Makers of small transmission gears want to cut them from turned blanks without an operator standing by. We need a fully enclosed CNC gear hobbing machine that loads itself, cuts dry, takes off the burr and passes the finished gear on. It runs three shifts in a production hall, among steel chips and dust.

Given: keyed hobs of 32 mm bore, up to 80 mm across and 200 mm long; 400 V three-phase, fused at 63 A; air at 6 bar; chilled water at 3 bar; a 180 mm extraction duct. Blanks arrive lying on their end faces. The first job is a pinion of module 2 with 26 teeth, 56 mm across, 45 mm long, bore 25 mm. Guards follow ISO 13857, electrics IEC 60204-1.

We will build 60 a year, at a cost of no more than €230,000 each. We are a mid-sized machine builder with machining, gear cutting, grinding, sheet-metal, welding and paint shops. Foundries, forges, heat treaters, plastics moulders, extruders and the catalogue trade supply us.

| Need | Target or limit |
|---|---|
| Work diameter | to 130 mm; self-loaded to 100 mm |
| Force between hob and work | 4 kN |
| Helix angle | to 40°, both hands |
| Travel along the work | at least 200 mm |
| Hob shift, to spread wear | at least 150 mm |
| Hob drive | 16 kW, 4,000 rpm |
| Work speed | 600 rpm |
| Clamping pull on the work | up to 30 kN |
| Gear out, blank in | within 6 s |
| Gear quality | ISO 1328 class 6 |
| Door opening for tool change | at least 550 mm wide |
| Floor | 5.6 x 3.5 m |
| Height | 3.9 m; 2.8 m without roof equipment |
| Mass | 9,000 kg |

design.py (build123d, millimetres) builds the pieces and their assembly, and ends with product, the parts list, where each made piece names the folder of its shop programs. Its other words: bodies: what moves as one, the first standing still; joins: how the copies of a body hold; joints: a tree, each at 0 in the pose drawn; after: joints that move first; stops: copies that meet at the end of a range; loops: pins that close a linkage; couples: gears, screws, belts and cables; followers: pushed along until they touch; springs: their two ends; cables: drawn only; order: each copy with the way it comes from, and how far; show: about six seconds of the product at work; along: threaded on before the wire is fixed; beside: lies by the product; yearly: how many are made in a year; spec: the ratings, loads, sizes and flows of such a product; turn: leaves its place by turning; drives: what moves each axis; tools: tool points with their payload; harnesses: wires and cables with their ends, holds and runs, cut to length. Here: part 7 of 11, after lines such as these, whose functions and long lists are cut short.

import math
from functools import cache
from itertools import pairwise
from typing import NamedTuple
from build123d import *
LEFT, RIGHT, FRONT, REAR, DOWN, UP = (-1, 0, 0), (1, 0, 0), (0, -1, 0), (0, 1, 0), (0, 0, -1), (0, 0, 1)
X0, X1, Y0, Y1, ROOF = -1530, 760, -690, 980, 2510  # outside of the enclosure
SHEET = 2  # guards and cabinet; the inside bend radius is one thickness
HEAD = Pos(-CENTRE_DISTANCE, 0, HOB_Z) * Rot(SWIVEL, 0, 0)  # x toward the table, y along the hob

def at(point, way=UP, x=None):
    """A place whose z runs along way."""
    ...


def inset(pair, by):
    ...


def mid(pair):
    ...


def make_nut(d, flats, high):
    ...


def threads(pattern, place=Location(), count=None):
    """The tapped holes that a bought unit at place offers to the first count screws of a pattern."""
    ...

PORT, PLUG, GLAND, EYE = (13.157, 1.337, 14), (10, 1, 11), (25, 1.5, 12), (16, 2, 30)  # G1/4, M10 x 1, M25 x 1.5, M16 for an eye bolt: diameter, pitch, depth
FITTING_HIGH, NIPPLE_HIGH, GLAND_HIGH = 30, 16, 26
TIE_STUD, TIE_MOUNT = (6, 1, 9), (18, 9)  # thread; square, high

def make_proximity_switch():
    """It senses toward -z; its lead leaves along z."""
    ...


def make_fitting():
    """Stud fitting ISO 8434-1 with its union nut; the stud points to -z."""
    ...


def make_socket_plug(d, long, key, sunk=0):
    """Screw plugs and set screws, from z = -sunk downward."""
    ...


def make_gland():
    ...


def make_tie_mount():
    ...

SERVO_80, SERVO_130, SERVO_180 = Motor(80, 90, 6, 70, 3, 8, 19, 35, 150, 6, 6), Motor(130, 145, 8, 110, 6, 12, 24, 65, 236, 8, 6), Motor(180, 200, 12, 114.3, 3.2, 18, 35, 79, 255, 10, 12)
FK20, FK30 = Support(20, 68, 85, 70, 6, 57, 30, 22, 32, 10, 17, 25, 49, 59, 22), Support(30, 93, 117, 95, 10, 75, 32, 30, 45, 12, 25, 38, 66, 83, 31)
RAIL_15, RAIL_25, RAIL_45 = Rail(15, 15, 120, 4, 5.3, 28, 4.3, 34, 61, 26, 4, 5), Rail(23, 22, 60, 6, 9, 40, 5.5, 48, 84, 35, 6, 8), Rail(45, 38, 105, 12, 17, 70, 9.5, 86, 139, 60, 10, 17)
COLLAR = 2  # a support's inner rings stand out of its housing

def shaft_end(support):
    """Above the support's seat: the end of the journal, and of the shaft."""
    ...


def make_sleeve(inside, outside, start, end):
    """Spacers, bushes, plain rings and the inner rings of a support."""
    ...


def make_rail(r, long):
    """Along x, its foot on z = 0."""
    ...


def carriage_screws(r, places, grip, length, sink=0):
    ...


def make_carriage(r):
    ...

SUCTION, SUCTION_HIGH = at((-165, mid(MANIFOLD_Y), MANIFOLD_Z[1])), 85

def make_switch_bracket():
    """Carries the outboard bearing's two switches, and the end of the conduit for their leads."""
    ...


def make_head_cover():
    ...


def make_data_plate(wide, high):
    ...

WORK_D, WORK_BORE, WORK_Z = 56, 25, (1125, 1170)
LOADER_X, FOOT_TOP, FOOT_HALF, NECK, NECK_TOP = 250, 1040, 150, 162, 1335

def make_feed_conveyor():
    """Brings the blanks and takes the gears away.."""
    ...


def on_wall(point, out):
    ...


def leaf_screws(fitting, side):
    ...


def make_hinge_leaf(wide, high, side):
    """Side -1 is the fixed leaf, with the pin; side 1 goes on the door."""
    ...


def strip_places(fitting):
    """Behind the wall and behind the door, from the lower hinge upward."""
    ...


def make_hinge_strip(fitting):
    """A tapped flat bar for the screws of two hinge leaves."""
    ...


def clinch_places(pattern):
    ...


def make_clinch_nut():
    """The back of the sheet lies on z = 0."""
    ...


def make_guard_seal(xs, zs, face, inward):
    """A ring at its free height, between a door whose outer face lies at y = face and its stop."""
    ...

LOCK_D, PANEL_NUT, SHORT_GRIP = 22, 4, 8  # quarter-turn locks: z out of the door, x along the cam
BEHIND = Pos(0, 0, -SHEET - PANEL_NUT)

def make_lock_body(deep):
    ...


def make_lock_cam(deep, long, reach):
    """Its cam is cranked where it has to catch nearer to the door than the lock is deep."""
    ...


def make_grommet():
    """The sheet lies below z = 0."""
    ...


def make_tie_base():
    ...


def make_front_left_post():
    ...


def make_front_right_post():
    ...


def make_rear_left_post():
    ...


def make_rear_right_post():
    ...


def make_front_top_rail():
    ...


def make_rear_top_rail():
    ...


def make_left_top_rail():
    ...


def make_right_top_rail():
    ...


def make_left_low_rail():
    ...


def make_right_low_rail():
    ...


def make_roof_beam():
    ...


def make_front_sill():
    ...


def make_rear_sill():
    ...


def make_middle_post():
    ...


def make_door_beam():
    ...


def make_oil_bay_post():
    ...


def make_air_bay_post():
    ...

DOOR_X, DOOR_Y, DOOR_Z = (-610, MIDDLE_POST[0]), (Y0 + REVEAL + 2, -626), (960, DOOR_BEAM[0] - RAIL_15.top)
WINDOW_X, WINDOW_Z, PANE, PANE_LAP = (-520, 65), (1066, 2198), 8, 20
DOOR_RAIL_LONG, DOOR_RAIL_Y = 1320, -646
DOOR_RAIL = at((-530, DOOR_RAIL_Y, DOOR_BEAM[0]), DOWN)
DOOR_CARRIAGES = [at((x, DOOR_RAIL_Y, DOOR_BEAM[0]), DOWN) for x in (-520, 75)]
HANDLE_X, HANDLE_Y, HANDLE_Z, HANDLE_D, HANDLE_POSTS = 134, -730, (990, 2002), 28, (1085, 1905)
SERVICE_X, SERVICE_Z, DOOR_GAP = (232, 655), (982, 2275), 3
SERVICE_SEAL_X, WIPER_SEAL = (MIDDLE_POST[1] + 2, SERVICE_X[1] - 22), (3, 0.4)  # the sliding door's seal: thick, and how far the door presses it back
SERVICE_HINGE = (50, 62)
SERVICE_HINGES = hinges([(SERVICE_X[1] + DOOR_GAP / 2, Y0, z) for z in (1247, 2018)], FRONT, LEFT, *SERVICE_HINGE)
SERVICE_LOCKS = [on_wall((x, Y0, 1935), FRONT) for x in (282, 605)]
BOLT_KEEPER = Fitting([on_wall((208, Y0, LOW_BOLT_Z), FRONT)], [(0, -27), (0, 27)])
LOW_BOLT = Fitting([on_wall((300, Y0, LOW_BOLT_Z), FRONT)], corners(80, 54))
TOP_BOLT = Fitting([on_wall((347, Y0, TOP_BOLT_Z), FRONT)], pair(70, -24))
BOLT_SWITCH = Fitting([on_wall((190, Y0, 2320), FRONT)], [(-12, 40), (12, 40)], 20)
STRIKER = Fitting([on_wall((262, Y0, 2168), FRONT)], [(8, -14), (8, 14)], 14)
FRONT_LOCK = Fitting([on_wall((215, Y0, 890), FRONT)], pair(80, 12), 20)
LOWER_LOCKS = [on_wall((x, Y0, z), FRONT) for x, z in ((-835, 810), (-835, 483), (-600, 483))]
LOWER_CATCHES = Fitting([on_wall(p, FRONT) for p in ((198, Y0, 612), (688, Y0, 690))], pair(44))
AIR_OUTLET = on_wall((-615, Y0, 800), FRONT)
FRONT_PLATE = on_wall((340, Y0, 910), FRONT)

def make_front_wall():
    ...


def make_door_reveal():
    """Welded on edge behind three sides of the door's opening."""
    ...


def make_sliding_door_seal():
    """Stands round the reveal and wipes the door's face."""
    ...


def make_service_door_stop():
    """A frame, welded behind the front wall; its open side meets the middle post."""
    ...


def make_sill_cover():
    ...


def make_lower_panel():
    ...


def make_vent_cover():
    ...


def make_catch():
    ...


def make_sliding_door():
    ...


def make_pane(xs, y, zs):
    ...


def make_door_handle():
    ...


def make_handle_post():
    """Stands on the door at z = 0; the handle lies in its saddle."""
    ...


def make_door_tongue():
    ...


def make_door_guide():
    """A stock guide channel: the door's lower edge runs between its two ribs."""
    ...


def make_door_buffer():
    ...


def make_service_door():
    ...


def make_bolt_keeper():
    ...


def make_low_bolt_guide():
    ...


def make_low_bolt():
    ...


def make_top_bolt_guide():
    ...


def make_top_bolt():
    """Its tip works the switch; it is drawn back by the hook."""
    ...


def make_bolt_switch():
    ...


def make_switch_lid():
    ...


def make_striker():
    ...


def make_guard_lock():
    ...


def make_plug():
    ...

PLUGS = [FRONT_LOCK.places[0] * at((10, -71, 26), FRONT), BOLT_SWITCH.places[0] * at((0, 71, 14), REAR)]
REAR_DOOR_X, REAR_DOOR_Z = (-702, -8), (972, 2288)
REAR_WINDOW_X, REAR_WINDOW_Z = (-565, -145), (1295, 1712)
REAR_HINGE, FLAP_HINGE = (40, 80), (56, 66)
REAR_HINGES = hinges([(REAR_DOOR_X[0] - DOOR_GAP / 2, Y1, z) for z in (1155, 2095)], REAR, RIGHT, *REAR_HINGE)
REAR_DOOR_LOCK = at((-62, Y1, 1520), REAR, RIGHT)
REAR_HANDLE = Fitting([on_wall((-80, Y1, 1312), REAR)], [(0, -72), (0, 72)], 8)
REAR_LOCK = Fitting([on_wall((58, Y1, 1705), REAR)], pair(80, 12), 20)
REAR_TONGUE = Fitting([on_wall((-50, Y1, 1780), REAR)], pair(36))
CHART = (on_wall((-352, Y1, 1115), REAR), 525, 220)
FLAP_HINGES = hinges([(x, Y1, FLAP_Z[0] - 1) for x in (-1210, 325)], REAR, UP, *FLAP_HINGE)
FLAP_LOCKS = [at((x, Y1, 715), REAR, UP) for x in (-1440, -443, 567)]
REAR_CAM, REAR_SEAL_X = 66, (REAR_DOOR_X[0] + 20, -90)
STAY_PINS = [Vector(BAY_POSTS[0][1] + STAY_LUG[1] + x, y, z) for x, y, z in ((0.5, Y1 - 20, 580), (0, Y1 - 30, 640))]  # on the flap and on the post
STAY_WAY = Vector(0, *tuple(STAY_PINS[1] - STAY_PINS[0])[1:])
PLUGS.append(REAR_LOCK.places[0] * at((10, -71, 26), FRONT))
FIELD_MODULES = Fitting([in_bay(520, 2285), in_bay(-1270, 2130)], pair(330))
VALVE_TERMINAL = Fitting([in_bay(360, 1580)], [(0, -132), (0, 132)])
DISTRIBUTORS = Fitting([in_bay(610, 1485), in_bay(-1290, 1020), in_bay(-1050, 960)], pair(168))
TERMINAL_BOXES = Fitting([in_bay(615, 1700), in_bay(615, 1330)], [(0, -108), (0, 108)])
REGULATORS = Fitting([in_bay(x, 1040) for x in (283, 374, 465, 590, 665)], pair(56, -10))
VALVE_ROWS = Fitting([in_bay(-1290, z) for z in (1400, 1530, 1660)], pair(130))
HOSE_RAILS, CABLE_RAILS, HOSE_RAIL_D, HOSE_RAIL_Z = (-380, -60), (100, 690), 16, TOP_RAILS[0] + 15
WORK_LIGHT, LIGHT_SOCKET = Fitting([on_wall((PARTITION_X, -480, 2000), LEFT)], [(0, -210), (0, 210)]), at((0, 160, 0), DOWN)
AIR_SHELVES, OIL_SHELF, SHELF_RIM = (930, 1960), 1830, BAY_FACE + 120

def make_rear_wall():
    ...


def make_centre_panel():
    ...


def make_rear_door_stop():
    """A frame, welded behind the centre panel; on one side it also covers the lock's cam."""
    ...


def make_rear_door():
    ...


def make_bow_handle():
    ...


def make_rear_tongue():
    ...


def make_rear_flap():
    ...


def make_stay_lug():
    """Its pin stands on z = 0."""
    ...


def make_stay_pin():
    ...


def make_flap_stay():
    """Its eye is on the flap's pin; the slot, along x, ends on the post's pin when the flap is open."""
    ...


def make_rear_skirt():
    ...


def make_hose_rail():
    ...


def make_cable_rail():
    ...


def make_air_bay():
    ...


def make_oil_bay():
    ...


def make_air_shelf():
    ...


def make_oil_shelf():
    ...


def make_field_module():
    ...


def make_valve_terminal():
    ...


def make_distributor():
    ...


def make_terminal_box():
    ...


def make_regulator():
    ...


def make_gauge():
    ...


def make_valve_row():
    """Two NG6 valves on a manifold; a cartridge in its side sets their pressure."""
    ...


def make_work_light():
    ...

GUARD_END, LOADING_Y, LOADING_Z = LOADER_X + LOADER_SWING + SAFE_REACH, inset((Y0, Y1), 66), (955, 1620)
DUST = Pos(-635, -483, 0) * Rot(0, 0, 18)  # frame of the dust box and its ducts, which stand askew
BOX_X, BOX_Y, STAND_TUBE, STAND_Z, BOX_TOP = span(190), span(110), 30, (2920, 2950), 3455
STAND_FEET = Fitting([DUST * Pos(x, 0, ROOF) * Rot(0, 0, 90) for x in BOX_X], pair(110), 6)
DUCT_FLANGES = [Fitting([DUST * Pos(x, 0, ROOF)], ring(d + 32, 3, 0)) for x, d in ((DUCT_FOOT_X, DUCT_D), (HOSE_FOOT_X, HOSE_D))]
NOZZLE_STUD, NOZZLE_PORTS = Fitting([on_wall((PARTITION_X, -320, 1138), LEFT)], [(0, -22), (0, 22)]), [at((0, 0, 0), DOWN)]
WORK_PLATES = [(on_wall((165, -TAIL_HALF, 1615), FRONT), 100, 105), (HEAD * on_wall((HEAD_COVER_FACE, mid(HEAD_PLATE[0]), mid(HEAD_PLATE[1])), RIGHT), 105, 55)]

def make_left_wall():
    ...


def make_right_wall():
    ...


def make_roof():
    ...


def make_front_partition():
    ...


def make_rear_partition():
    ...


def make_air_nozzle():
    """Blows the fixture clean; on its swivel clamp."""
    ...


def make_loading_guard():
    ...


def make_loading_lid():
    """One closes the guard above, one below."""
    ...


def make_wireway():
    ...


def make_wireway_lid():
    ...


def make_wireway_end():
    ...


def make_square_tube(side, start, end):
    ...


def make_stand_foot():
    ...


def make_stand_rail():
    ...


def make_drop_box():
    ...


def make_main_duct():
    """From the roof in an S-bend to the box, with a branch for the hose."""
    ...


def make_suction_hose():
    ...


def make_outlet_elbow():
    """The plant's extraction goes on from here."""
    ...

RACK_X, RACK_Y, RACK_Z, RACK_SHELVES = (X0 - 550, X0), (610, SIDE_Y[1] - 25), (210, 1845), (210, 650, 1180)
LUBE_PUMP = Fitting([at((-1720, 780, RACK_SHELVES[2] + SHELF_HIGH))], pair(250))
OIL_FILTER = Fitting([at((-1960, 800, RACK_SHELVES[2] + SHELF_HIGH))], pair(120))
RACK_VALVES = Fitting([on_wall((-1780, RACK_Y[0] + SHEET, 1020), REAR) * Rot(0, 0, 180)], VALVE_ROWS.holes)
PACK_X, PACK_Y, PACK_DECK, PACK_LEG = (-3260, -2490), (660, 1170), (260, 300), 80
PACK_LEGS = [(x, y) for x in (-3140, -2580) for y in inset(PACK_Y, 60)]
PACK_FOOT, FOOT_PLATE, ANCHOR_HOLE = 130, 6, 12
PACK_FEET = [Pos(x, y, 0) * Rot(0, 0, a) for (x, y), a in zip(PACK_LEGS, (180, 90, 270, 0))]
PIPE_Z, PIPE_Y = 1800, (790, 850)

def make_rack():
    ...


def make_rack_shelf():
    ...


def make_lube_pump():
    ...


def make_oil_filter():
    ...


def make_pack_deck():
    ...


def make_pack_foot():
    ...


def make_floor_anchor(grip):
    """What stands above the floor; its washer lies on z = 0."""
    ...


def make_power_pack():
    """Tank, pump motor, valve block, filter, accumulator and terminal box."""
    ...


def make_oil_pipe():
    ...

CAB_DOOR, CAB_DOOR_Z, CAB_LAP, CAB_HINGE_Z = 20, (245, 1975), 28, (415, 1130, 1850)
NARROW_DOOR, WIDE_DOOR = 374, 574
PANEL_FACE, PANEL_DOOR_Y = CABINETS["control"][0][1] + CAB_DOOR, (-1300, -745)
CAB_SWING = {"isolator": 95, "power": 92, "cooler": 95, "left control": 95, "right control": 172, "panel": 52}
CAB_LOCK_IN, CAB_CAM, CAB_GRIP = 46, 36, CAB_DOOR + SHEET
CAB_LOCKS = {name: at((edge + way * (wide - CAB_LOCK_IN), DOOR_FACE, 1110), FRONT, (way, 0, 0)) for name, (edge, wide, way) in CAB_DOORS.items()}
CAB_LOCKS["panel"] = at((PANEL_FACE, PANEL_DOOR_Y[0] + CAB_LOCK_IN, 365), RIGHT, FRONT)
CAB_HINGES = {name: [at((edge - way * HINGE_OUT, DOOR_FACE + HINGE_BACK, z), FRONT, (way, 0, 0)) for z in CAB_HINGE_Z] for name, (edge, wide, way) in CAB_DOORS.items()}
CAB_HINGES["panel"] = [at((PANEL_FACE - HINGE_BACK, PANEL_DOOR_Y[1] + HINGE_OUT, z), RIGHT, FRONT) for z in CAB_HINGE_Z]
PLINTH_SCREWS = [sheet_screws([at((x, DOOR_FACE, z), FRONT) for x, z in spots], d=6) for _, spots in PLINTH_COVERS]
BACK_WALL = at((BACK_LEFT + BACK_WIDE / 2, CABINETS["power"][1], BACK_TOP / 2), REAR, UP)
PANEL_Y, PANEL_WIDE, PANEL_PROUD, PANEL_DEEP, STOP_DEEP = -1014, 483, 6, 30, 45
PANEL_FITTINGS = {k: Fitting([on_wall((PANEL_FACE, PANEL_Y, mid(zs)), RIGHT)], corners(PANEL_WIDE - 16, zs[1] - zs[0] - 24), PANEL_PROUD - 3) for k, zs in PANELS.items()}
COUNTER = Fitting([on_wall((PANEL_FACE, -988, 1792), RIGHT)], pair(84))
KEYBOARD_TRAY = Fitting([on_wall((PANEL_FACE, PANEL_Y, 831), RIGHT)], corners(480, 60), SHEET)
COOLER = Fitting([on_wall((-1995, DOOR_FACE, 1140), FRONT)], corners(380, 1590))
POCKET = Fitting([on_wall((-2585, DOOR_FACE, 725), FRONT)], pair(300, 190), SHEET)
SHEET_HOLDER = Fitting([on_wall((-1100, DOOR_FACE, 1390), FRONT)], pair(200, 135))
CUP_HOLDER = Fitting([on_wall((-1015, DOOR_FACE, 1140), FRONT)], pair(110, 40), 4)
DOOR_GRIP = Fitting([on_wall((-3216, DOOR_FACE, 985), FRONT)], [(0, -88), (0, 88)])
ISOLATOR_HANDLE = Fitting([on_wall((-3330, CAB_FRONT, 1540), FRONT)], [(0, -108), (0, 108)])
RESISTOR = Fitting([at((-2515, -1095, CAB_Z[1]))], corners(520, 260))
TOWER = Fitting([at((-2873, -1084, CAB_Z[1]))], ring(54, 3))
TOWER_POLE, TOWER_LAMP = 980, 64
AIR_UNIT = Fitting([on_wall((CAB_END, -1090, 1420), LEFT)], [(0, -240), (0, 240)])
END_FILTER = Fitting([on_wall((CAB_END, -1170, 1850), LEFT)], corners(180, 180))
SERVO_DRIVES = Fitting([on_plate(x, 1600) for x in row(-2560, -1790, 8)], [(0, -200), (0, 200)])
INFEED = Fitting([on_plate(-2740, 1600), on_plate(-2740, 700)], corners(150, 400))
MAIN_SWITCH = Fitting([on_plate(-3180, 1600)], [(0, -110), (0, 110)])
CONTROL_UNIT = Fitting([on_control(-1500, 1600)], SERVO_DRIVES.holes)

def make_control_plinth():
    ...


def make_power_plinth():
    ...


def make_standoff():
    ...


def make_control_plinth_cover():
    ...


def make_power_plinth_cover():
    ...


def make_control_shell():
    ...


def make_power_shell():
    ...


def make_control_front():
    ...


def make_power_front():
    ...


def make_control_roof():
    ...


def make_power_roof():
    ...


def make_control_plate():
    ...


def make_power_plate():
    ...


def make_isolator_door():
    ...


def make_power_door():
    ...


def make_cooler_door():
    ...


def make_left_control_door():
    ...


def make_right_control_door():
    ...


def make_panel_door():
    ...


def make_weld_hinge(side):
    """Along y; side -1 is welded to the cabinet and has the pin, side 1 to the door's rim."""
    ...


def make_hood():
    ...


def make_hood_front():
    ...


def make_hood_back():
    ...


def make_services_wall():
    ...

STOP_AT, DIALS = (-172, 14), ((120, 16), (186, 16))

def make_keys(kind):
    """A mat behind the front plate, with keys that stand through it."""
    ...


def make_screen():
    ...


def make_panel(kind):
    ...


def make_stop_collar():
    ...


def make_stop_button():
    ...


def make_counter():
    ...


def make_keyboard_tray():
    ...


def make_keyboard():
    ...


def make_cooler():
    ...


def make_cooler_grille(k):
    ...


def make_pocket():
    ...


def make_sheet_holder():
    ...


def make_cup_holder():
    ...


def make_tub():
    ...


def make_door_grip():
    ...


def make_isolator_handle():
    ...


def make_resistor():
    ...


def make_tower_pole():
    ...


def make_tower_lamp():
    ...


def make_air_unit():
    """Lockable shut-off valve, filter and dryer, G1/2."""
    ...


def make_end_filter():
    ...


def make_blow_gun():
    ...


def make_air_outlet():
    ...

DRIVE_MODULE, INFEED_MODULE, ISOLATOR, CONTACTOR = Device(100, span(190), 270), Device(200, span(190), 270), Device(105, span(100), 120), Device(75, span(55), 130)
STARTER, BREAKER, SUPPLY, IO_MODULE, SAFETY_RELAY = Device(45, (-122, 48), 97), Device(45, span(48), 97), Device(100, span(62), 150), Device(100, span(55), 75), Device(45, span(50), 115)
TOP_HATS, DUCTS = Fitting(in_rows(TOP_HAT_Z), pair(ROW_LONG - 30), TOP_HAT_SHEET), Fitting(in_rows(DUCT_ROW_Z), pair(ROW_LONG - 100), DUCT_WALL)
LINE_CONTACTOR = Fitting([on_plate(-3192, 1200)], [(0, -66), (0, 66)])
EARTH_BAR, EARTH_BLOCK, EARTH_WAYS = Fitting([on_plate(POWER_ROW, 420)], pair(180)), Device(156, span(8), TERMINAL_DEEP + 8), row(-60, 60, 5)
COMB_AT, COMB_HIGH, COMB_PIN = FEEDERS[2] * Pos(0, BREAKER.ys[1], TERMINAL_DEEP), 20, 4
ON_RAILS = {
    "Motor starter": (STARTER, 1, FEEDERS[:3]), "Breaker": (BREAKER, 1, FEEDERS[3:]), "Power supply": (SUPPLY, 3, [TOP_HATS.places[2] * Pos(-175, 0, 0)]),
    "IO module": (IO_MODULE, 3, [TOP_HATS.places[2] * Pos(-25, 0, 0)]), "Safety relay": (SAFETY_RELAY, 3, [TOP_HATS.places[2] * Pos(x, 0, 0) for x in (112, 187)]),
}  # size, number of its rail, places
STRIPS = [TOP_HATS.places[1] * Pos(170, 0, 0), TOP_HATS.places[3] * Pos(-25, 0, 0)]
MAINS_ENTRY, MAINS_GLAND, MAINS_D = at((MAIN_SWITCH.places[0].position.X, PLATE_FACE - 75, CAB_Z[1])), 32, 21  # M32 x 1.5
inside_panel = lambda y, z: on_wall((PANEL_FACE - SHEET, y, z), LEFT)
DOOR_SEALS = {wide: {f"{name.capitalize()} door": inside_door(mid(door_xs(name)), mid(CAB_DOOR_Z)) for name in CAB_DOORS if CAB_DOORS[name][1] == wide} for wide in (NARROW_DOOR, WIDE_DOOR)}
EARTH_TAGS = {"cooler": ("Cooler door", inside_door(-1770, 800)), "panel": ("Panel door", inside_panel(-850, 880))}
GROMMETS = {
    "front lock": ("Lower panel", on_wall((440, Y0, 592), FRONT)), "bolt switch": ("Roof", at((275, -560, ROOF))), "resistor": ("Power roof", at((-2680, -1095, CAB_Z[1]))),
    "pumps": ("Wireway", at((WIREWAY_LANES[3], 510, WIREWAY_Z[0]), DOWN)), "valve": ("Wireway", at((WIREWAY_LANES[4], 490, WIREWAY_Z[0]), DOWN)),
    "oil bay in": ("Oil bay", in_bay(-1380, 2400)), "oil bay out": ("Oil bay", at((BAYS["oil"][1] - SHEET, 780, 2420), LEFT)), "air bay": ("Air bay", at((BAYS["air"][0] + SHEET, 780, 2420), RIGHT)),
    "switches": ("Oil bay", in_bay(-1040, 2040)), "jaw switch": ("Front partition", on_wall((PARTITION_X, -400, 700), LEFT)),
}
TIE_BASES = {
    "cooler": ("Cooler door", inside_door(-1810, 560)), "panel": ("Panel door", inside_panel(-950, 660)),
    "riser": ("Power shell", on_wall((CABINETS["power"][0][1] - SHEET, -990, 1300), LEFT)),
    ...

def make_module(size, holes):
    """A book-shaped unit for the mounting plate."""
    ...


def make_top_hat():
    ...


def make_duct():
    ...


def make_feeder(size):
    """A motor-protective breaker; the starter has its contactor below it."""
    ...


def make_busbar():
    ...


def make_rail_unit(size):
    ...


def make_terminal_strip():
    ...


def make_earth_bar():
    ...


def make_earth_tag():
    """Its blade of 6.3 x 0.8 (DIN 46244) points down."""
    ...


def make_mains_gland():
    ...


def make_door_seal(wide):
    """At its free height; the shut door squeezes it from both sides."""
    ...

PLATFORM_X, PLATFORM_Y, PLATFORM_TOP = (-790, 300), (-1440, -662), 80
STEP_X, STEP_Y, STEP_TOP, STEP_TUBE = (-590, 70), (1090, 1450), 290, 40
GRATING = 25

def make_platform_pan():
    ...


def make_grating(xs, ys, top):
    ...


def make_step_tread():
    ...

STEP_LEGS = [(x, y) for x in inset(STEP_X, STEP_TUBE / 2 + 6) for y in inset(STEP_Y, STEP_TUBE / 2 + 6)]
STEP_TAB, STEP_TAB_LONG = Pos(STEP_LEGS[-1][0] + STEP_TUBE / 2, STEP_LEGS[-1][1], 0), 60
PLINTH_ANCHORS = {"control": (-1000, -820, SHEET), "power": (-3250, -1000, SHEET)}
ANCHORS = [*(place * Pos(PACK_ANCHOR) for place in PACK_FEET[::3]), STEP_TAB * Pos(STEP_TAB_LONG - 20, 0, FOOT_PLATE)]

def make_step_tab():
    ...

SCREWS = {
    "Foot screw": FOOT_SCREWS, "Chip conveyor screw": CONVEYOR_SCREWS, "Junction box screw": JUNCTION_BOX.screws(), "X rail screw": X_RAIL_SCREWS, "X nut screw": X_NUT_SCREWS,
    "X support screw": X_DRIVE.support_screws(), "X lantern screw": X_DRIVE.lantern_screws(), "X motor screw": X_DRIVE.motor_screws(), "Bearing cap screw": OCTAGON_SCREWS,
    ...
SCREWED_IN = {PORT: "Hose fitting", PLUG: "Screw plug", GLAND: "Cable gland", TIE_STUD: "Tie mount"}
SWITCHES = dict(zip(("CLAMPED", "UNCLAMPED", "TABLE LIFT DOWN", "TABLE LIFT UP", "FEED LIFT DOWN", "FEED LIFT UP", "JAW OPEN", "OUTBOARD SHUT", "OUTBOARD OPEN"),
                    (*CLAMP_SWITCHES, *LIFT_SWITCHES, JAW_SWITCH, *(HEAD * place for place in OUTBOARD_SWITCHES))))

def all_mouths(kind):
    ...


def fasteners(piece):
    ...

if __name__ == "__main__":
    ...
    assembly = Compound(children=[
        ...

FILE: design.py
        *[p * make_fitting() for _, p in all_mouths(PORT)],  # Hose fitting
        *[p * make_socket_plug(PLUG[0], 8, 5, 1) for _, p in all_mouths(PLUG)],  # Screw plug
        *[p * make_gland() for _, p in all_mouths(GLAND)],  # Cable gland
        *[p * make_tie_mount() for _, p in all_mouths(TIE_STUD)],  # Tie mount
        HEAD * make_switch_bracket(),  # Switch bracket-1
        *[p * make_proximity_switch() for p in SWITCHES.values()],  # Proximity switch
        HEAD * make_head_cover(),  # Head cover-1
        WORK_PLATES[1][0] * make_data_plate(*WORK_PLATES[1][1:]),  # Head plate-1

        make_front_left_post(),  # Front left post-1
        make_left_low_rail(),  # Left low rail-1
        make_left_top_rail(),  # Left top rail-1
        make_rear_left_post(),  # Rear left post-1
        make_front_sill(),  # Front sill-1
        make_door_beam(),  # Door beam-1
        make_front_top_rail(),  # Front top rail-1
        make_rear_sill(),  # Rear sill-1
        make_rear_top_rail(),  # Rear top rail-1
        make_middle_post(),  # Middle post-1
        make_oil_bay_post(),  # Oil bay post-1
        make_air_bay_post(),  # Air bay post-1
        make_roof_beam(),  # Roof beam-1
        *[Pos(x, 0, HOSE_RAIL_Z) * make_hose_rail() for x in HOSE_RAILS],  # Hose rail
        *[Pos(0, y, HOSE_RAIL_Z) * make_cable_rail() for y in CABLE_RAILS],  # Cable rail
        make_front_right_post(),  # Front right post-1
        make_rear_right_post(),  # Rear right post-1
        make_right_low_rail(),  # Right low rail-1
        make_right_top_rail(),  # Right top rail-1
        make_front_partition(),  # Front partition-1
        NOZZLE_STUD.places[0] * make_air_nozzle(),  # Air nozzle-1
        WORK_LIGHT.places[0] * make_work_light(),  # Work light-1
        make_rear_partition(),  # Rear partition-1
        make_feed_conveyor(),  # Feed conveyor-1
        Pos(2 * LOADER_X, 0, 0) * make_sleeve(WORK_BORE, WORK_D, *WORK_Z),  # Blank-1

        make_air_bay(),  # Air bay-1
        make_oil_bay(),  # Oil bay-1
        *[Pos(0, 0, z - AIR_SHELVES[0]) * make_air_shelf() for z in AIR_SHELVES],  # Air shelf
        make_oil_shelf(),  # Oil shelf-1
        *FIELD_MODULES.copies(make_field_module()),  # Field module
        VALVE_TERMINAL.places[0] * make_valve_terminal(),  # Valve terminal-1
        *DISTRIBUTORS.copies(make_distributor()),  # Distributor
        *TERMINAL_BOXES.copies(make_terminal_box()),  # Terminal box
        *REGULATORS.copies(make_regulator()),  # Regulator
        *REGULATORS.copies(make_gauge()),  # Gauge
        *VALVE_ROWS.copies(make_valve_row()),  # Valve row
        make_rear_wall(),  # Rear wall-1
        make_rear_skirt(),  # Rear skirt-1
        make_centre_panel(),  # Centre panel-1
        make_rear_door_stop(),  # Rear door stop-1
        make_rear_door(),  # Rear door-1
        make_guard_seal(REAR_SEAL_X, REAR_DOOR_Z, Y1, -1),  # Rear door seal-1
        *[p * make_hinge_strip(REAR_HINGES) for p in strip_places(REAR_HINGES)],  # Rear hinge strip
        make_pane(REAR_WINDOW_X, Y1 - SHEET - PANE, REAR_WINDOW_Z),  # Rear pane-1
        *REAR_HINGES.copies(make_hinge_leaf(*REAR_HINGE, -1)),  # Rear door hinge leaf
        *REAR_HINGES.copies(make_hinge_leaf(*REAR_HINGE, 1)),  # Rear door hinge flap
        *[p * make_lock_body(SHORT_GRIP) for p in (*FLAP_LOCKS, REAR_DOOR_LOCK)],  # Rear lock
        REAR_DOOR_LOCK * BEHIND * make_nut(LOCK_D, 27, PANEL_NUT),  # Panel nut-1
        *[p * make_lock_cam(SHORT_GRIP, REAR_CAM, SHEET) for p in (*FLAP_LOCKS, REAR_DOOR_LOCK)],  # Rear lock cam
        REAR_HANDLE.places[0] * make_bow_handle(),  # Bow handle-1
        REAR_TONGUE.places[0] * make_rear_tongue(),  # Rear tongue-1
        CHART[0] * make_data_plate(*CHART[1:]),  # Lubrication chart-1
        make_rear_flap(),  # Rear flap-1
        *[at(p, RIGHT) * make_stay_lug() for p in STAY_PINS],  # Stay lug
        *[at(p, RIGHT) * make_stay_pin() for p in STAY_PINS],  # Stay pin
        at(STAY_PINS[0], RIGHT, tuple(STAY_WAY)) * make_flap_stay(),  # Flap stay-1
        *[p * make_clinch_nut() for pattern in (leaf_screws(FLAP_HINGES, 1), COOLER.screws()) for p in clinch_places(pattern)],  # Clinch nut
        FLAP_LOCKS[0] * BEHIND * make_nut(LOCK_D, 27, PANEL_NUT),  # Panel nut-2
        FLAP_LOCKS[1] * BEHIND * make_nut(LOCK_D, 27, PANEL_NUT),  # Panel nut-3
        FLAP_LOCKS[2] * BEHIND * make_nut(LOCK_D, 27, PANEL_NUT),  # Panel nut-4
        *FLAP_HINGES.copies(make_hinge_leaf(*FLAP_HINGE, -1)),  # Rear flap hinge leaf
        *FLAP_HINGES.copies(make_hinge_leaf(*FLAP_HINGE, 1)),  # Rear flap hinge flap
        REAR_LOCK.places[0] * make_guard_lock(),  # Guard lock-1

        make_door_guide(),  # Door guide-1
        DOOR_RAIL * make_rail(RAIL_15, DOOR_RAIL_LONG),  # Door rail-1
        make_sliding_door(),  # Sliding door-1
        make_pane(WINDOW_X, DOOR_Y[0] + SHEET, WINDOW_Z),  # Front pane-1
        *[p * make_carriage(RAIL_15) for p in DOOR_CARRIAGES],  # Door carriage
        make_door_buffer(),  # Door buffer-1
        make_lower_panel(),  # Lower panel-1
        make_vent_cover(),  # Vent cover-1
        *LOWER_CATCHES.copies(make_catch()),  # Catch
        *[p * make_lock_body(SHORT_GRIP) for p in LOWER_LOCKS + SERVICE_LOCKS],  # Panel lock
        AIR_OUTLET * make_air_outlet(),  # Air outlet-1
        LOWER_LOCKS[0] * BEHIND * make_nut(LOCK_D, 27, PANEL_NUT),  # Panel nut-5
        LOWER_LOCKS[1] * BEHIND * make_nut(LOCK_D, 27, PANEL_NUT),  # Panel nut-6
        LOWER_LOCKS[2] * BEHIND * make_nut(LOCK_D, 27, PANEL_NUT),  # Panel nut-7
        AIR_OUTLET * BEHIND * make_nut(LOCK_D, 27, PANEL_NUT),  # Panel nut-8
        make_sill_cover(),  # Sill cover-1
        make_front_wall(),  # Front wall-1
        make_door_reveal(),  # Door reveal-1
        make_sliding_door_seal(),  # Sliding door seal-1
        make_service_door_stop(),  # Service door stop-1
        make_door_handle(),  # Door handle-1
        *[on_wall((HANDLE_X, DOOR_Y[0], z), FRONT) * make_handle_post() for z in HANDLE_POSTS],  # Handle post
        make_door_tongue(),  # Door tongue-1
        FRONT_LOCK.places[0] * make_guard_lock(),  # Guard lock-2
        FRONT_PLATE * make_data_plate(80, 35),  # Front plate-1
        make_service_door(),  # Service door-1
        make_guard_seal(SERVICE_SEAL_X, SERVICE_Z, Y0, 1),  # Service door seal-1
        *[p * make_hinge_strip(SERVICE_HINGES) for p in strip_places(SERVICE_HINGES)],  # Service hinge strip
        *SERVICE_HINGES.copies(make_hinge_leaf(*SERVICE_HINGE, -1)),  # Service door hinge leaf
        *SERVICE_HINGES.copies(make_hinge_leaf(*SERVICE_HINGE, 1)),  # Service door hinge flap
        SERVICE_LOCKS[0] * BEHIND * make_nut(LOCK_D, 27, PANEL_NUT),  # Panel nut-9
        SERVICE_LOCKS[1] * BEHIND * make_nut(LOCK_D, 27, PANEL_NUT),  # Panel nut-10
        LOW_BOLT.places[0] * make_low_bolt_guide(),  # Low bolt guide-1
        LOW_BOLT.places[0] * make_low_bolt(),  # Low bolt-1
        TOP_BOLT.places[0] * make_top_bolt_guide(),  # Top bolt guide-1
        TOP_BOLT.places[0] * make_top_bolt(),  # Top bolt-1
        STRIKER.places[0] * make_striker(),  # Striker-1
        BOLT_KEEPER.places[0] * make_bolt_keeper(),  # Bolt keeper-1
        BOLT_SWITCH.places[0] * make_bolt_switch(),  # Bolt switch-1
        BOLT_SWITCH.places[0] * make_switch_lid(),  # Bolt switch lid-1
        *[p * make_plug() for p in PLUGS],  # Switch plug

        make_left_wall(),  # Left wall-1
        make_right_wall(),  # Right wall-1
        make_roof(),  # Roof-1
        make_loading_guard(),  # Loading guard-1
        *[Pos(0, 0, z) * make_loading_lid() for z in (0, LOADING_Z[0] - LOADING_Z[1] - SHEET)],  # Loading lid
        make_wireway(),  # Wireway-1
        make_wireway_lid(),  # Wireway lid-1
        make_wireway_end(),  # Wireway end-1
        *STAND_FEET.copies(make_stand_foot()),  # Stand foot
        *STAND_FEET.copies(make_square_tube(STAND_TUBE, STAND_FEET.grip, STAND_Z[0] - ROOF)),  # Stand leg
        *[DUST * at((x, BOX_Y[0] + STAND_TUBE, mid(STAND_Z)), REAR) * make_square_tube(STAND_TUBE, 0, 2 * (BOX_Y[1] - STAND_TUBE)) for x in BOX_X],  # Stand tie
        *[DUST * Rot(0, 0, a) * make_stand_rail() for a in (0, 180)],  # Stand rail
        DUST * make_drop_box(),  # Drop box-1
        DUST * make_main_duct(),  # Main duct-1
        DUST * make_suction_hose(),  # Suction hose-1
        DUST * make_outlet_elbow(),  # Outlet elbow-1

        make_rack(),  # Rack-1
        *[Pos(0, 0, z - RACK_SHELVES[2]) * make_rack_shelf() for z in RACK_SHELVES],  # Rack shelf
        LUBE_PUMP.places[0] * make_lube_pump(),  # Lube pump-1
        OIL_FILTER.places[0] * make_oil_filter(),  # Oil filter-1
        RACK_VALVES.places[0] * make_valve_row(),  # Rack valve-1
        make_pack_deck(),  # Pack deck-1

        *[Pos(x, y, 0) * make_square_tube(PACK_LEG, FOOT_PLATE, PACK_DECK[1] - 4) for x, y in PACK_LEGS],  # Pack leg
        *[p * make_pack_foot() for p in PACK_FEET],  # Pack foot
        *[p * make_floor_anchor(FOOT_PLATE) for p in ANCHORS],  # Floor anchor
        *[Pos(p) * make_floor_anchor(SHEET) for p in PLINTH_ANCHORS.values()],  # Plinth anchor
        make_power_pack(),  # Power pack-1
        *[Pos(0, y - PIPE_Y[0], 0) * make_oil_pipe() for y in PIPE_Y],  # Oil pipe

        make_control_plinth(),  # Control plinth-1
        make_power_plinth(),  # Power plinth-1
        *[seat * make_standoff() for p in PLINTH_SCREWS for seat in p.seats],  # Standoff
        make_control_plinth_cover(),  # Control plinth cover-1
        make_power_plinth_cover(),  # Power plinth cover-1
        make_control_shell(),  # Control shell-1
        make_control_plate(),  # Control plate-1
        make_power_shell(),  # Power shell-1
        make_power_plate(),  # Power plate-1
        *SERVO_DRIVES.copies(make_module(DRIVE_MODULE, tuple(SERVO_DRIVES.holes))),  # Servo drive
        *INFEED.copies(make_module(INFEED_MODULE, tuple(INFEED.holes))),  # Infeed
        MAIN_SWITCH.places[0] * make_module(ISOLATOR, tuple(MAIN_SWITCH.holes)),  # Main switch-1
        CONTROL_UNIT.places[0] * make_module(DRIVE_MODULE, tuple(CONTROL_UNIT.holes)),  # Control unit-1
        LINE_CONTACTOR.places[0] * make_module(CONTACTOR, tuple(LINE_CONTACTOR.holes)),  # Line contactor-1
        *TOP_HATS.copies(make_top_hat()),  # Top hat rail
        *DUCTS.copies(make_duct()),  # Wiring duct
        *[p * make_feeder(STARTER) for p in ON_RAILS["Motor starter"][2]],  # Motor starter
        *[p * make_feeder(BREAKER) for p in ON_RAILS["Breaker"][2]],  # Breaker
        COMB_AT * make_busbar(),  # Busbar-1
        *[p * make_rail_unit(SUPPLY) for p in ON_RAILS["Power supply"][2]],  # Power supply
        *[p * make_rail_unit(IO_MODULE) for p in ON_RAILS["IO module"][2]],  # IO module
        *[p * make_rail_unit(SAFETY_RELAY) for p in ON_RAILS["Safety relay"][2]],  # Safety relay
        *[p * make_terminal_strip() for p in STRIPS],  # Terminal strip
        EARTH_BAR.places[0] * make_earth_bar(),  # Earth bar-1
        *[p * make_earth_tag() for _, p in EARTH_TAGS.values()],  # Earth tag
        MAINS_ENTRY * make_mains_gland(),  # Mains gland-1
        MAINS_ENTRY * Pos(0, 0, -SHEET - 5) * make_nut(MAINS_GLAND, 38, 5),  # Gland nut-1
        *[p * make_grommet() for _, p in GROMMETS.values()],  # Grommet
        *[p * make_tie_base() for _, p in TIE_BASES.values()],  # Tie base
        *[p * make_door_seal(NARROW_DOOR) for p in DOOR_SEALS[NARROW_DOOR].values()],  # Narrow door seal
        *[p * make_door_seal(WIDE_DOOR) for p in DOOR_SEALS[WIDE_DOOR].values()],  # Wide door seal
        inside_panel(mid(PANEL_DOOR_Y), mid(CAB_DOOR_Z)) * make_door_seal(PANEL_DOOR_Y[1] - PANEL_DOOR_Y[0]),  # Panel door seal-1
        make_control_front(),  # Control front-1
        make_power_front(),  # Power front-1
        BACK_WALL * make_services_wall(),  # Services wall-1
        AIR_UNIT.places[0] * make_air_unit(),  # Air unit-1
        END_FILTER.places[0] * make_end_filter(),  # End filter-1
        ISOLATOR_HANDLE.places[0] * make_isolator_handle(),  # Isolator handle-1
        make_isolator_door(),  # Isolator door-1
        make_power_door(),  # Power door-1
        make_cooler_door(),  # Cooler door-1
        make_left_control_door(),  # Left control door-1
        make_right_control_door(),  # Right control door-1
        make_panel_door(),  # Panel door-1
        *[p * make_weld_hinge(-1) for places in CAB_HINGES.values() for p in places],  # Cabinet hinge pin
        *[p * make_weld_hinge(1) for places in CAB_HINGES.values() for p in places],  # Cabinet hinge eye
        *[p * make_lock_body(CAB_GRIP) for p in CAB_LOCKS.values()],  # Cabinet lock
        *[p * make_lock_cam(CAB_GRIP, CAB_CAM, CAB_GRIP) for p in CAB_LOCKS.values()],  # Cabinet lock cam
        CAB_LOCKS["isolator"] * BEHIND * make_nut(LOCK_D, 27, PANEL_NUT),  # Panel nut-11
        CAB_LOCKS["power"] * BEHIND * make_nut(LOCK_D, 27, PANEL_NUT),  # Panel nut-12
        CAB_LOCKS["cooler"] * BEHIND * make_nut(LOCK_D, 27, PANEL_NUT),  # Panel nut-13
        CAB_LOCKS["left control"] * BEHIND * make_nut(LOCK_D, 27, PANEL_NUT),  # Panel nut-14
        CAB_LOCKS["right control"] * BEHIND * make_nut(LOCK_D, 27, PANEL_NUT),  # Panel nut-15
        CAB_LOCKS["panel"] * BEHIND * make_nut(LOCK_D, 27, PANEL_NUT),  # Panel nut-16
        DOOR_GRIP.places[0] * make_door_grip(),  # Door grip-1
        POCKET.places[0] * make_pocket(),  # Pocket-1
        COOLER.places[0] * make_cooler(),  # Cooler-1
        COOLER.places[0] * make_cooler_grille(0),  # Upper grille-1
        COOLER.places[0] * make_cooler_grille(1),  # Middle grille-1
        COOLER.places[0] * make_cooler_grille(2),  # Lower grille-1
        COOLER.places[0] * make_cooler_grille(3),  # Cooler display-1
        SHEET_HOLDER.places[0] * make_sheet_holder(),  # Sheet holder-1
        CUP_HOLDER.places[0] * make_cup_holder(),  # Cup holder-1
        CUP_HOLDER.places[0] * at((0, -66, 75), REAR) * make_tub(),  # Tub-1
        PANEL_FITTINGS["screen"].places[0] * make_panel("screen"),  # Operator panel-1
        PANEL_FITTINGS["screen"].places[0] * make_keys("screen"),  # Operator keys-1
        PANEL_FITTINGS["screen"].places[0] * make_screen(),  # Display-1
        PANEL_FITTINGS["machine"].places[0] * make_panel("machine"),  # Machine panel-1
        PANEL_FITTINGS["machine"].places[0] * make_keys("machine"),  # Machine keys-1
        PANEL_FITTINGS["buttons"].places[0] * make_panel("buttons"),  # Button panel-1
        PANEL_FITTINGS["buttons"].places[0] * make_keys("buttons"),  # Button keys-1
        PANEL_FITTINGS["machine"].places[0] * Pos(*STOP_AT, 0) * make_stop_collar(),  # Stop collar-1
        PANEL_FITTINGS["machine"].places[0] * Pos(*STOP_AT, 0) * make_stop_button(),  # Stop button-1
        PANEL_FITTINGS["machine"].places[0] * Pos(*STOP_AT, SHEET - PANEL_DEEP) * BEHIND * make_nut(LOCK_D, 27, PANEL_NUT),  # Panel nut-17
        COUNTER.places[0] * make_counter(),  # Counter-1
        KEYBOARD_TRAY.places[0] * make_keyboard_tray(),  # Keyboard tray-1
        KEYBOARD_TRAY.places[0] * make_keyboard(),  # Keyboard-1
        make_blow_gun(),  # Blow gun-1
        make_control_roof(),  # Control roof-1
        make_power_roof(),  # Power roof-1
        make_hood(),  # Hood-1
        make_hood_back(),  # Hood back-1
        make_hood_front(),  # Hood front-1
        RESISTOR.places[0] * make_resistor(),  # Resistor-1
        TOWER.places[0] * make_tower_pole(),  # Tower pole-1
        TOWER.places[0] * Pos(0, 0, TOWER_POLE) * make_tower_lamp(),  # Amber lamp-1
        TOWER.places[0] * Pos(0, 0, TOWER_POLE + TOWER_LAMP) * make_tower_lamp(),  # Red lamp-1
        TOWER.places[0] * Pos(0, 0, TOWER_POLE + 2 * TOWER_LAMP) * make_tower_lamp(),  # Green lamp-1

        make_platform_pan(),  # Platform pan-1
        make_grating(PLATFORM_X, PLATFORM_Y, PLATFORM_TOP),  # Platform grating-1
        make_step_tread(),  # Step tread-1
        *[Pos(x, y, 0) * make_square_tube(STEP_TUBE, 0, STEP_TOP - 13) for x, y in STEP_LEGS],  # Step leg
        STEP_TAB * make_step_tab(),  # Step tab-1
        make_grating(inset(STEP_X, 30), inset(STEP_Y, 30), STEP_TOP - 10 + GRATING),  # Step grating-1

        *fasteners("Button screw M5x8"),  # Button screw M5x8
        *fasteners("Button screw M5x10"),  # Button screw M5x10
        *fasteners("Button screw M5x12"),  # Button screw M5x12
        *fasteners("Button screw M5x16"),  # Button screw M5x16
        *fasteners("Button screw M5x20"),  # Button screw M5x20
        *fasteners("Button screw M5x30"),  # Button screw M5x30
        *fasteners("Button screw M6x10"),  # Button screw M6x10
        *fasteners("Button screw M6x12"),  # Button screw M6x12
        *fasteners("Button screw M6x16"),  # Button screw M6x16
        *fasteners("Cap screw M4x6"),  # Cap screw M4x6
        *fasteners("Cap screw M4x16"),  # Cap screw M4x16
        *fasteners("Cap screw M5x12"),  # Cap screw M5x12
        *fasteners("Cap screw M5x20"),  # Cap screw M5x20
        *fasteners("Cap screw M6x16"),  # Cap screw M6x16
        *fasteners("Cap screw M6x20"),  # Cap screw M6x20
        *fasteners("Cap screw M6x25"),  # Cap screw M6x25
        *fasteners("Cap screw M6x30"),  # Cap screw M6x30
        *fasteners("Cap screw M6x35"),  # Cap screw M6x35
        *fasteners("Cap screw M6x40"),  # Cap screw M6x40
        *fasteners("Cap screw M6x45"),  # Cap screw M6x45
        *fasteners("Cap screw M8x20"),  # Cap screw M8x20
        *fasteners("Cap screw M8x25"),  # Cap screw M8x25
        *fasteners("Cap screw M8x30"),  # Cap screw M8x30
        *fasteners("Cap screw M8x35"),  # Cap screw M8x35
        *fasteners("Cap screw M8x70"),  # Cap screw M8x70
        *fasteners("Cap screw M10x25"),  # Cap screw M10x25
        *fasteners("Cap screw M10x35"),  # Cap screw M10x35
        *fasteners("Cap screw M10x45"),  # Cap screw M10x45
        *fasteners("Cap screw M10x50"),  # Cap screw M10x50
        *fasteners("Cap screw M10x60"),  # Cap screw M10x60
        *fasteners("Cap screw M12x30"),  # Cap screw M12x30
        *fasteners("Cap screw M12x35"),  # Cap screw M12x35
        *fasteners("Cap screw M12x40"),  # Cap screw M12x40
        *fasteners("Cap screw M12x45"),  # Cap screw M12x45
        *fasteners("Cap screw M12x60"),  # Cap screw M12x60
        *fasteners("Cap screw M16x60"),  # Cap screw M16x60
        *fasteners("Cap screw M16x70"),  # Cap screw M16x70
    ])

# ---------------------------------------------------------------- product

IRON, BODY_SHEET, MILD, C45, ALLOY, CASE_STEEL, STAINLESS, BRONZE, ALUMINIUM = (
    "cast iron GJL-300", "steel DC01", "mild steel S235", "steel C45", "alloy steel 42CrMo4", "case-hardening steel 16MnCr5", "stainless steel 304", "bronze CuSn12", "aluminium 6061-T6")
GREY, CREAM, YELLOW, BLUE, BLACK, BARE, BLACKENED, ZINC = "#c9cbc6 paint", "#d6d4bf paint", "#e2b80c paint", "#1d62b0 paint", "#1b1b1d paint", "steel", "blackened steel", "zinc steel"
BEARING_STEEL = ("bearing steel 100Cr6", "ground steel")
STEEL_UNIT, DARK_STEEL, ZINC_UNIT, LIGHT_ALLOY, BLACK_UNIT, GREY_UNIT, GLASS = (C45, BARE), (C45, BLACKENED), (MILD, ZINC), (ALUMINIUM, "aluminium"), (ALUMINIUM, BLACK), (BODY_SHEET, GREY), ("soda-lime glass", "clear")
SERVO_NAMES = {SERVO_80: "AC servo motor 80 flange, 0.75 kW, 3000 rpm, brake", SERVO_130: "AC servo motor 130 flange, 3 kW, 2000 rpm, brake", SERVO_180: "AC servo motor 180 flange, 4.4 kW, 1500 rpm, brake"}
SUPPORT_NAMES = {FK20: "fixed screw support FK20, flange 85, pilot 57", FK30: "fixed screw support FK30, flange 117, pilot 75"}


def plastic(colour):
    return "PA6", f"{colour} plastic"


def made(material, finish, **more):
    return {"material": material, "finish": finish, **more}


def bought(name, grams, look, **more):
    return {"bought": name, "grams": grams, "material": look[0], "finish": look[1], **more}


def thread(d, pitch, start, end, male=False):
    """Between two points, or two heights on z."""
    start, end = (list(p) if isinstance(p, tuple) else [0, 0, p] for p in (start, end))
    return [{"male": male, "d": d, "pitch": pitch, "from": start, "to": end}]


def mouth_thread(hole):
    d, pitch, deep = hole.mouth
    return thread(d, pitch, hole.start, tuple(Vector(hole.start) + Vector(hole.way) * deep))


def journal_thread(s):
    return thread(s.bore, 1.5 if s is FK30 else 1, s.flange + COLLAR - 1, shaft_end(s)[0], True)


def carriage_threads(r):
    return threads(carriage_screws(r, [Location()], 0, r.deep - 1))


def each(name, count, first=1):
    return [f"{name}-{k}" for k in range(first, first + count)]


def on(carrier, name, count, first=1):
    return [(copy, carrier) for copy in each(name, count, first)]


def screws(name):
    """The names of a pattern's copies: screws of one size are counted in the order of SCREWS."""
    p, before = SCREWS[name], list(SCREWS.values())[:list(SCREWS).index(name)]
    return each(p.piece(), len(p.seats), 1 + sum(len(q.seats) for q in before if q.piece() == p.piece()))


def carried(piece, table):
    """The copies of a small fitting by their uses, each with the copy that carries it and its place."""
    return {use: (f"{piece}-{k}", f"{owner}-1", place) for k, (use, (owner, place)) in enumerate(table.items(), 1)}


GROMMET_COPIES, TIE_BASE_COPIES, EARTH_TAG_COPIES = carried("Grommet", GROMMETS), carried("Tie base", TIE_BASES), carried("Earth tag", EARTH_TAGS)
SEALED = {f"{door}-1": f"{name} door seal-{k}" for name, doors in (("Narrow", DOOR_SEALS[NARROW_DOOR]), ("Wide", DOOR_SEALS[WIDE_DOOR]), ("Panel", ["Panel door"])) for k, door in enumerate(doors, 1)}


def dress(*owners):
    """The steps for the grommets, tie bases and earth tags of these copies."""
    return [put(place.z_axis.direction, 20, copy) for table in (GROMMET_COPIES, TIE_BASE_COPIES, EARTH_TAG_COPIES) for copy, owner, place in table.values() if owner in owners]


def hang(door, way):
    """A cabinet door gets its seal on the bench."""
    name = door[:-2].lower()
    nuts = each("Clinch nut", 4, 5) if door == "Cooler door-1" else []
    return [{"group": name, "steps": [{"put": [door]}, put(-Vector(way), 40, SEALED[door], *nuts), *dress(door)]}, put(way, 40, f"@{name}")]


def put(way, travel, *copies, **more):
    return {"put": list(copies), "from": list(way), "travel": travel, **more}


def lead_in(path, *copies):
    return {"put": list(copies), "path": [list(move) for move in path]}


def screw_in(name, *moves, per=None):
    """A step for each way that the screws of a pattern point, or for each "per" of them; moves lead on into the open."""
    p, sets = SCREWS[name], {}
    for k, (copy, seat) in enumerate(zip(screws(name), p.seats)):
        sets.setdefault((tuple(round(v, 6) for v in (p.frame * seat).z_axis.direction), k // per if per else 0), []).append(copy)
    return [lead_in([Vector(way) * (p.length + p.sink), *moves], *copies) for (way, _), copies in sets.items()]


def fitted(piece, kinds=SCREWED_IN):
    """The fittings, plugs and glands of a piece, with their places."""
    return {f"{SCREWED_IN[kind]}-{k + 1}": place for kind in kinds for k, (owner, place) in enumerate(all_mouths(kind)) if owner == piece}


def fit_out(piece):
    ways = {}
    for copy, place in fitted(piece).items():
        ways.setdefault(tuple(round(v, 6) for v in place.z_axis.direction), []).append(copy)
    return [put(way, 40, *copies) for way, copies in ways.items()]


def switch(name):
    return f"Proximity switch-{list(SWITCHES).index(name) + 1}"


def set_switches(side, *names):
    """They go in face first (side 1) or lead first (side -1)."""
    return [put(SWITCHES[name].z_axis.direction * side, 30, switch(name)) for name in names]


def joint(name, kind, on, point, axis, span=None, moves=None, **more):
    return {"name": name, "type": kind, "on": on, "moves": moves or name, "at": list(point), "axis": list(axis), **({"range": list(span)} if span else {}), **more}


def lock_joint(name, on, place):
    return joint(name, "hinge", on, place.position, place.z_axis.direction, (0, 90))


def cabinet_joints(name):
    hinge, door = CAB_HINGES[name][0], f"{name} door"
    axis = DOWN if name == "left control" else UP
    return [joint(door, "hinge", "base", hinge.position, axis, (0, CAB_SWING[name]), after={f"{name} lock": 90}), lock_joint(f"{name} lock", door, CAB_LOCKS[name])]


def drive(name, case, shaft, rated, peak, speed, brake=False):
    return {"joint": name, "by": [case, shaft], "rated": rated, "peak": peak, "speed": speed, "brake": brake}


def screw_couple(axis, b):
    return {"follows": f"{axis.lower()} screw", "drive": f"{axis.lower()} axis", "ratio": -360 / b.lead, "between": [f"{axis} ball screw-1", f"{axis} ball nut-1"], "unit": True}


def cable(d, finish, points, first, last=None):
    """Through points: the last two are on the body "last", the others on "first"."""
    p = [Vector(q) for q in points]
    ways = [(p[min(k + 1, len(p) - 1)] - p[max(k - 1, 0)]).normalized() for k in range(len(p))]
    return {"d": d, "finish": finish, "through": [[last if last and k >= len(p) - 2 else first, list(q), list(w)] for k, (q, w) in enumerate(zip(p, ways))]}


def flow(medium, bar, bore, inlet, outlet):
    """From one hose fitting to another."""
    inlet, outlet = (list((place * Pos(0, 0, FITTING_HIGH - 3)).position) for place in (inlet, outlet))
    return {"of": medium, "bar": bar, "in": inlet, "out": outlet, "bore": bore}


def spots(place, *points):
    return [tuple((place * Pos(*p)).position) for p in points]


DUST_HOSE = [*spots(DUCT_FLANGES[0].places[0], (0, 0, -SHEET), (0, 0, -120)), (-175, -120, 2150), (-215, -20, 1850), *spots(HEAD * SUCTION, (0, 0, SUCTION_HIGH + 110), (0, 0, SUCTION_HIGH))]
CONDUIT = spots(HEAD, (-100, -510, 152), (-108, -570, 125), (-140, -565, 65), (-150, -500, 70))
ISOLATOR_CABLE = [*spots(ISOLATOR_HANDLE.places[0], (0, -60, -SHEET), (0, -90, -90), (20, -260, -170)), *spots(MAIN_SWITCH.places[0], (-30, -280, 150), (0, -60, 150), (0, 30, ISOLATOR.deep))]

# Oil at 70 bar: power pack, pipes, filter, shut-off valves in the rack, distributor 2, valve rows (work clamp; swivel clamps and tool release; outboard bearing).
# Way oil at 30 bar: pump, then the galleries of column, axial slide and head. Water at 3 bar: the plant's chiller, distributor 3, both stator jackets.
# Air at 6 bar: the plant, service unit, distributor 1 (blow gun), regulators, valve terminal (loader, seal air of table and head, two blast pipes).
OIL_HOSE, FEED_HOSE, PU_HOSE, AIR_TUBE, LUBE_TUBE, GRIPPER_TUBE = ({"kind": kind, "d": d} for kind, d in (
    ("hydraulic hose DN5, 210 bar", 10), ("hydraulic hose DN6, 210 bar", 12), ("PU hose DN7", 10), ("PU hose DN6", 8), ("PA hose DN4", 6), ("PU hose DN2.5", 4)))
CUT_LENGTHS = {  # the free length of each run, in the order in which the lines reach it
    "Filter pressure hose": [890], "Bay pressure hose": [740], "Chiller pressure hose": [1940], "Valve pressure hose 1": [480], "Valve pressure hose 2": [635], "Valve pressure hose 3": [790],
    "Filter return hose": [1005], "Bay return hose": [675], "Chiller return hose": [1925], "Valve return hose 1": [605], "Valve return hose 2": [760], "Valve return hose 3": [920],
    "Plant air hose": [670], "Pilot air tube": [290], "Regulator tube 1": [635], "Terminal tube 1": [535], "Regulator tube 2": [580], "Terminal tube 2": [535], "Regulator tube 3": [530],
    "Terminal tube 3": [560], "Regulator tube 4": [475], "Terminal tube 4": [605], "Regulator tube 5": [460], "Terminal tube 5": [755], "Loader tube 1": [1265], "Loader tube 2": [1190],
    "Loader tube 3": [1125], "Loader tube 4": [1050], "Gripper tube 1": [190], "Gripper tube 2": [190], "Nozzle tube": [650, 1065, 1020], "Table air tube": [2530],
    "Table hoses": [590, 700, 570, 1175, 645, 1165, 710, 1395, 710, 1335, 575, 945, 1285, 585, 1330], "Column oil tube": [685, 955], "Slide hoses": [935, 740, 1175, 1225, 1330],
    "Head hoses": [760, 430, 470, 735, 600, 1580, 155, 1025, 160, 440, 150, 1015, 150, 375, 150, 1300, 150, 330, 155, 1265, 160, 635, 530, 330, 175, 645, 46],
    "Head water in hose": [540], "Head water out hose": [540],
    "Head seal air hose": [540], "Head outboard A hose": [535], "Head outboard B hose": [490], "Head release hose": [670],
    "Bed cables": [590, 710, 415, 560, 700, 1135, 1050, 570, 1005, 285, 1115, 570, 1150, 265, 1385, 1905, 745, 2090, 690, 915, 1540, 1965],
    "Column cables": [465, 725, 415, 500, 310, 1310, 445, 1300, 380, 830, 360, 785],
    "Head cables": [950, 715, 415, 620, 330, 340, 705, 1015, 545, 935, 465, 840, 575, 955, 570, 725, 1565, 720, 705, 765, 290, 755, 265, 755], "Mains cable": [450, 320], "Contactor wires": [235],
    "Filter wires": [320, 340], "Infeed wires": [510], "Busbar wires": [370, 465, 200], "Feeder wires 1": [530], "Feeder wires 2": [500], "Feeder wires 3": [480], "Feeder wires 4": [545],
    "Feeder wires 5": [520], "Supply cable": [1080], "Resistor cable": [280], "Drive link": [245, 225, 225, 225, 225, 225, 225, 225], "Drive bus 1": [155], "Drive bus 2": [140], "Drive bus 3": [140],
    "Drive bus 4": [140], "Drive bus 5": [140], "Drive bus 6": [140], "Drive bus 7": [140], "Drive bus 8": [140], "Mains earth": [320, 300, 300, 325, 300, 445], "Filter earth": [195, 300], "Power earth": [165, 355],
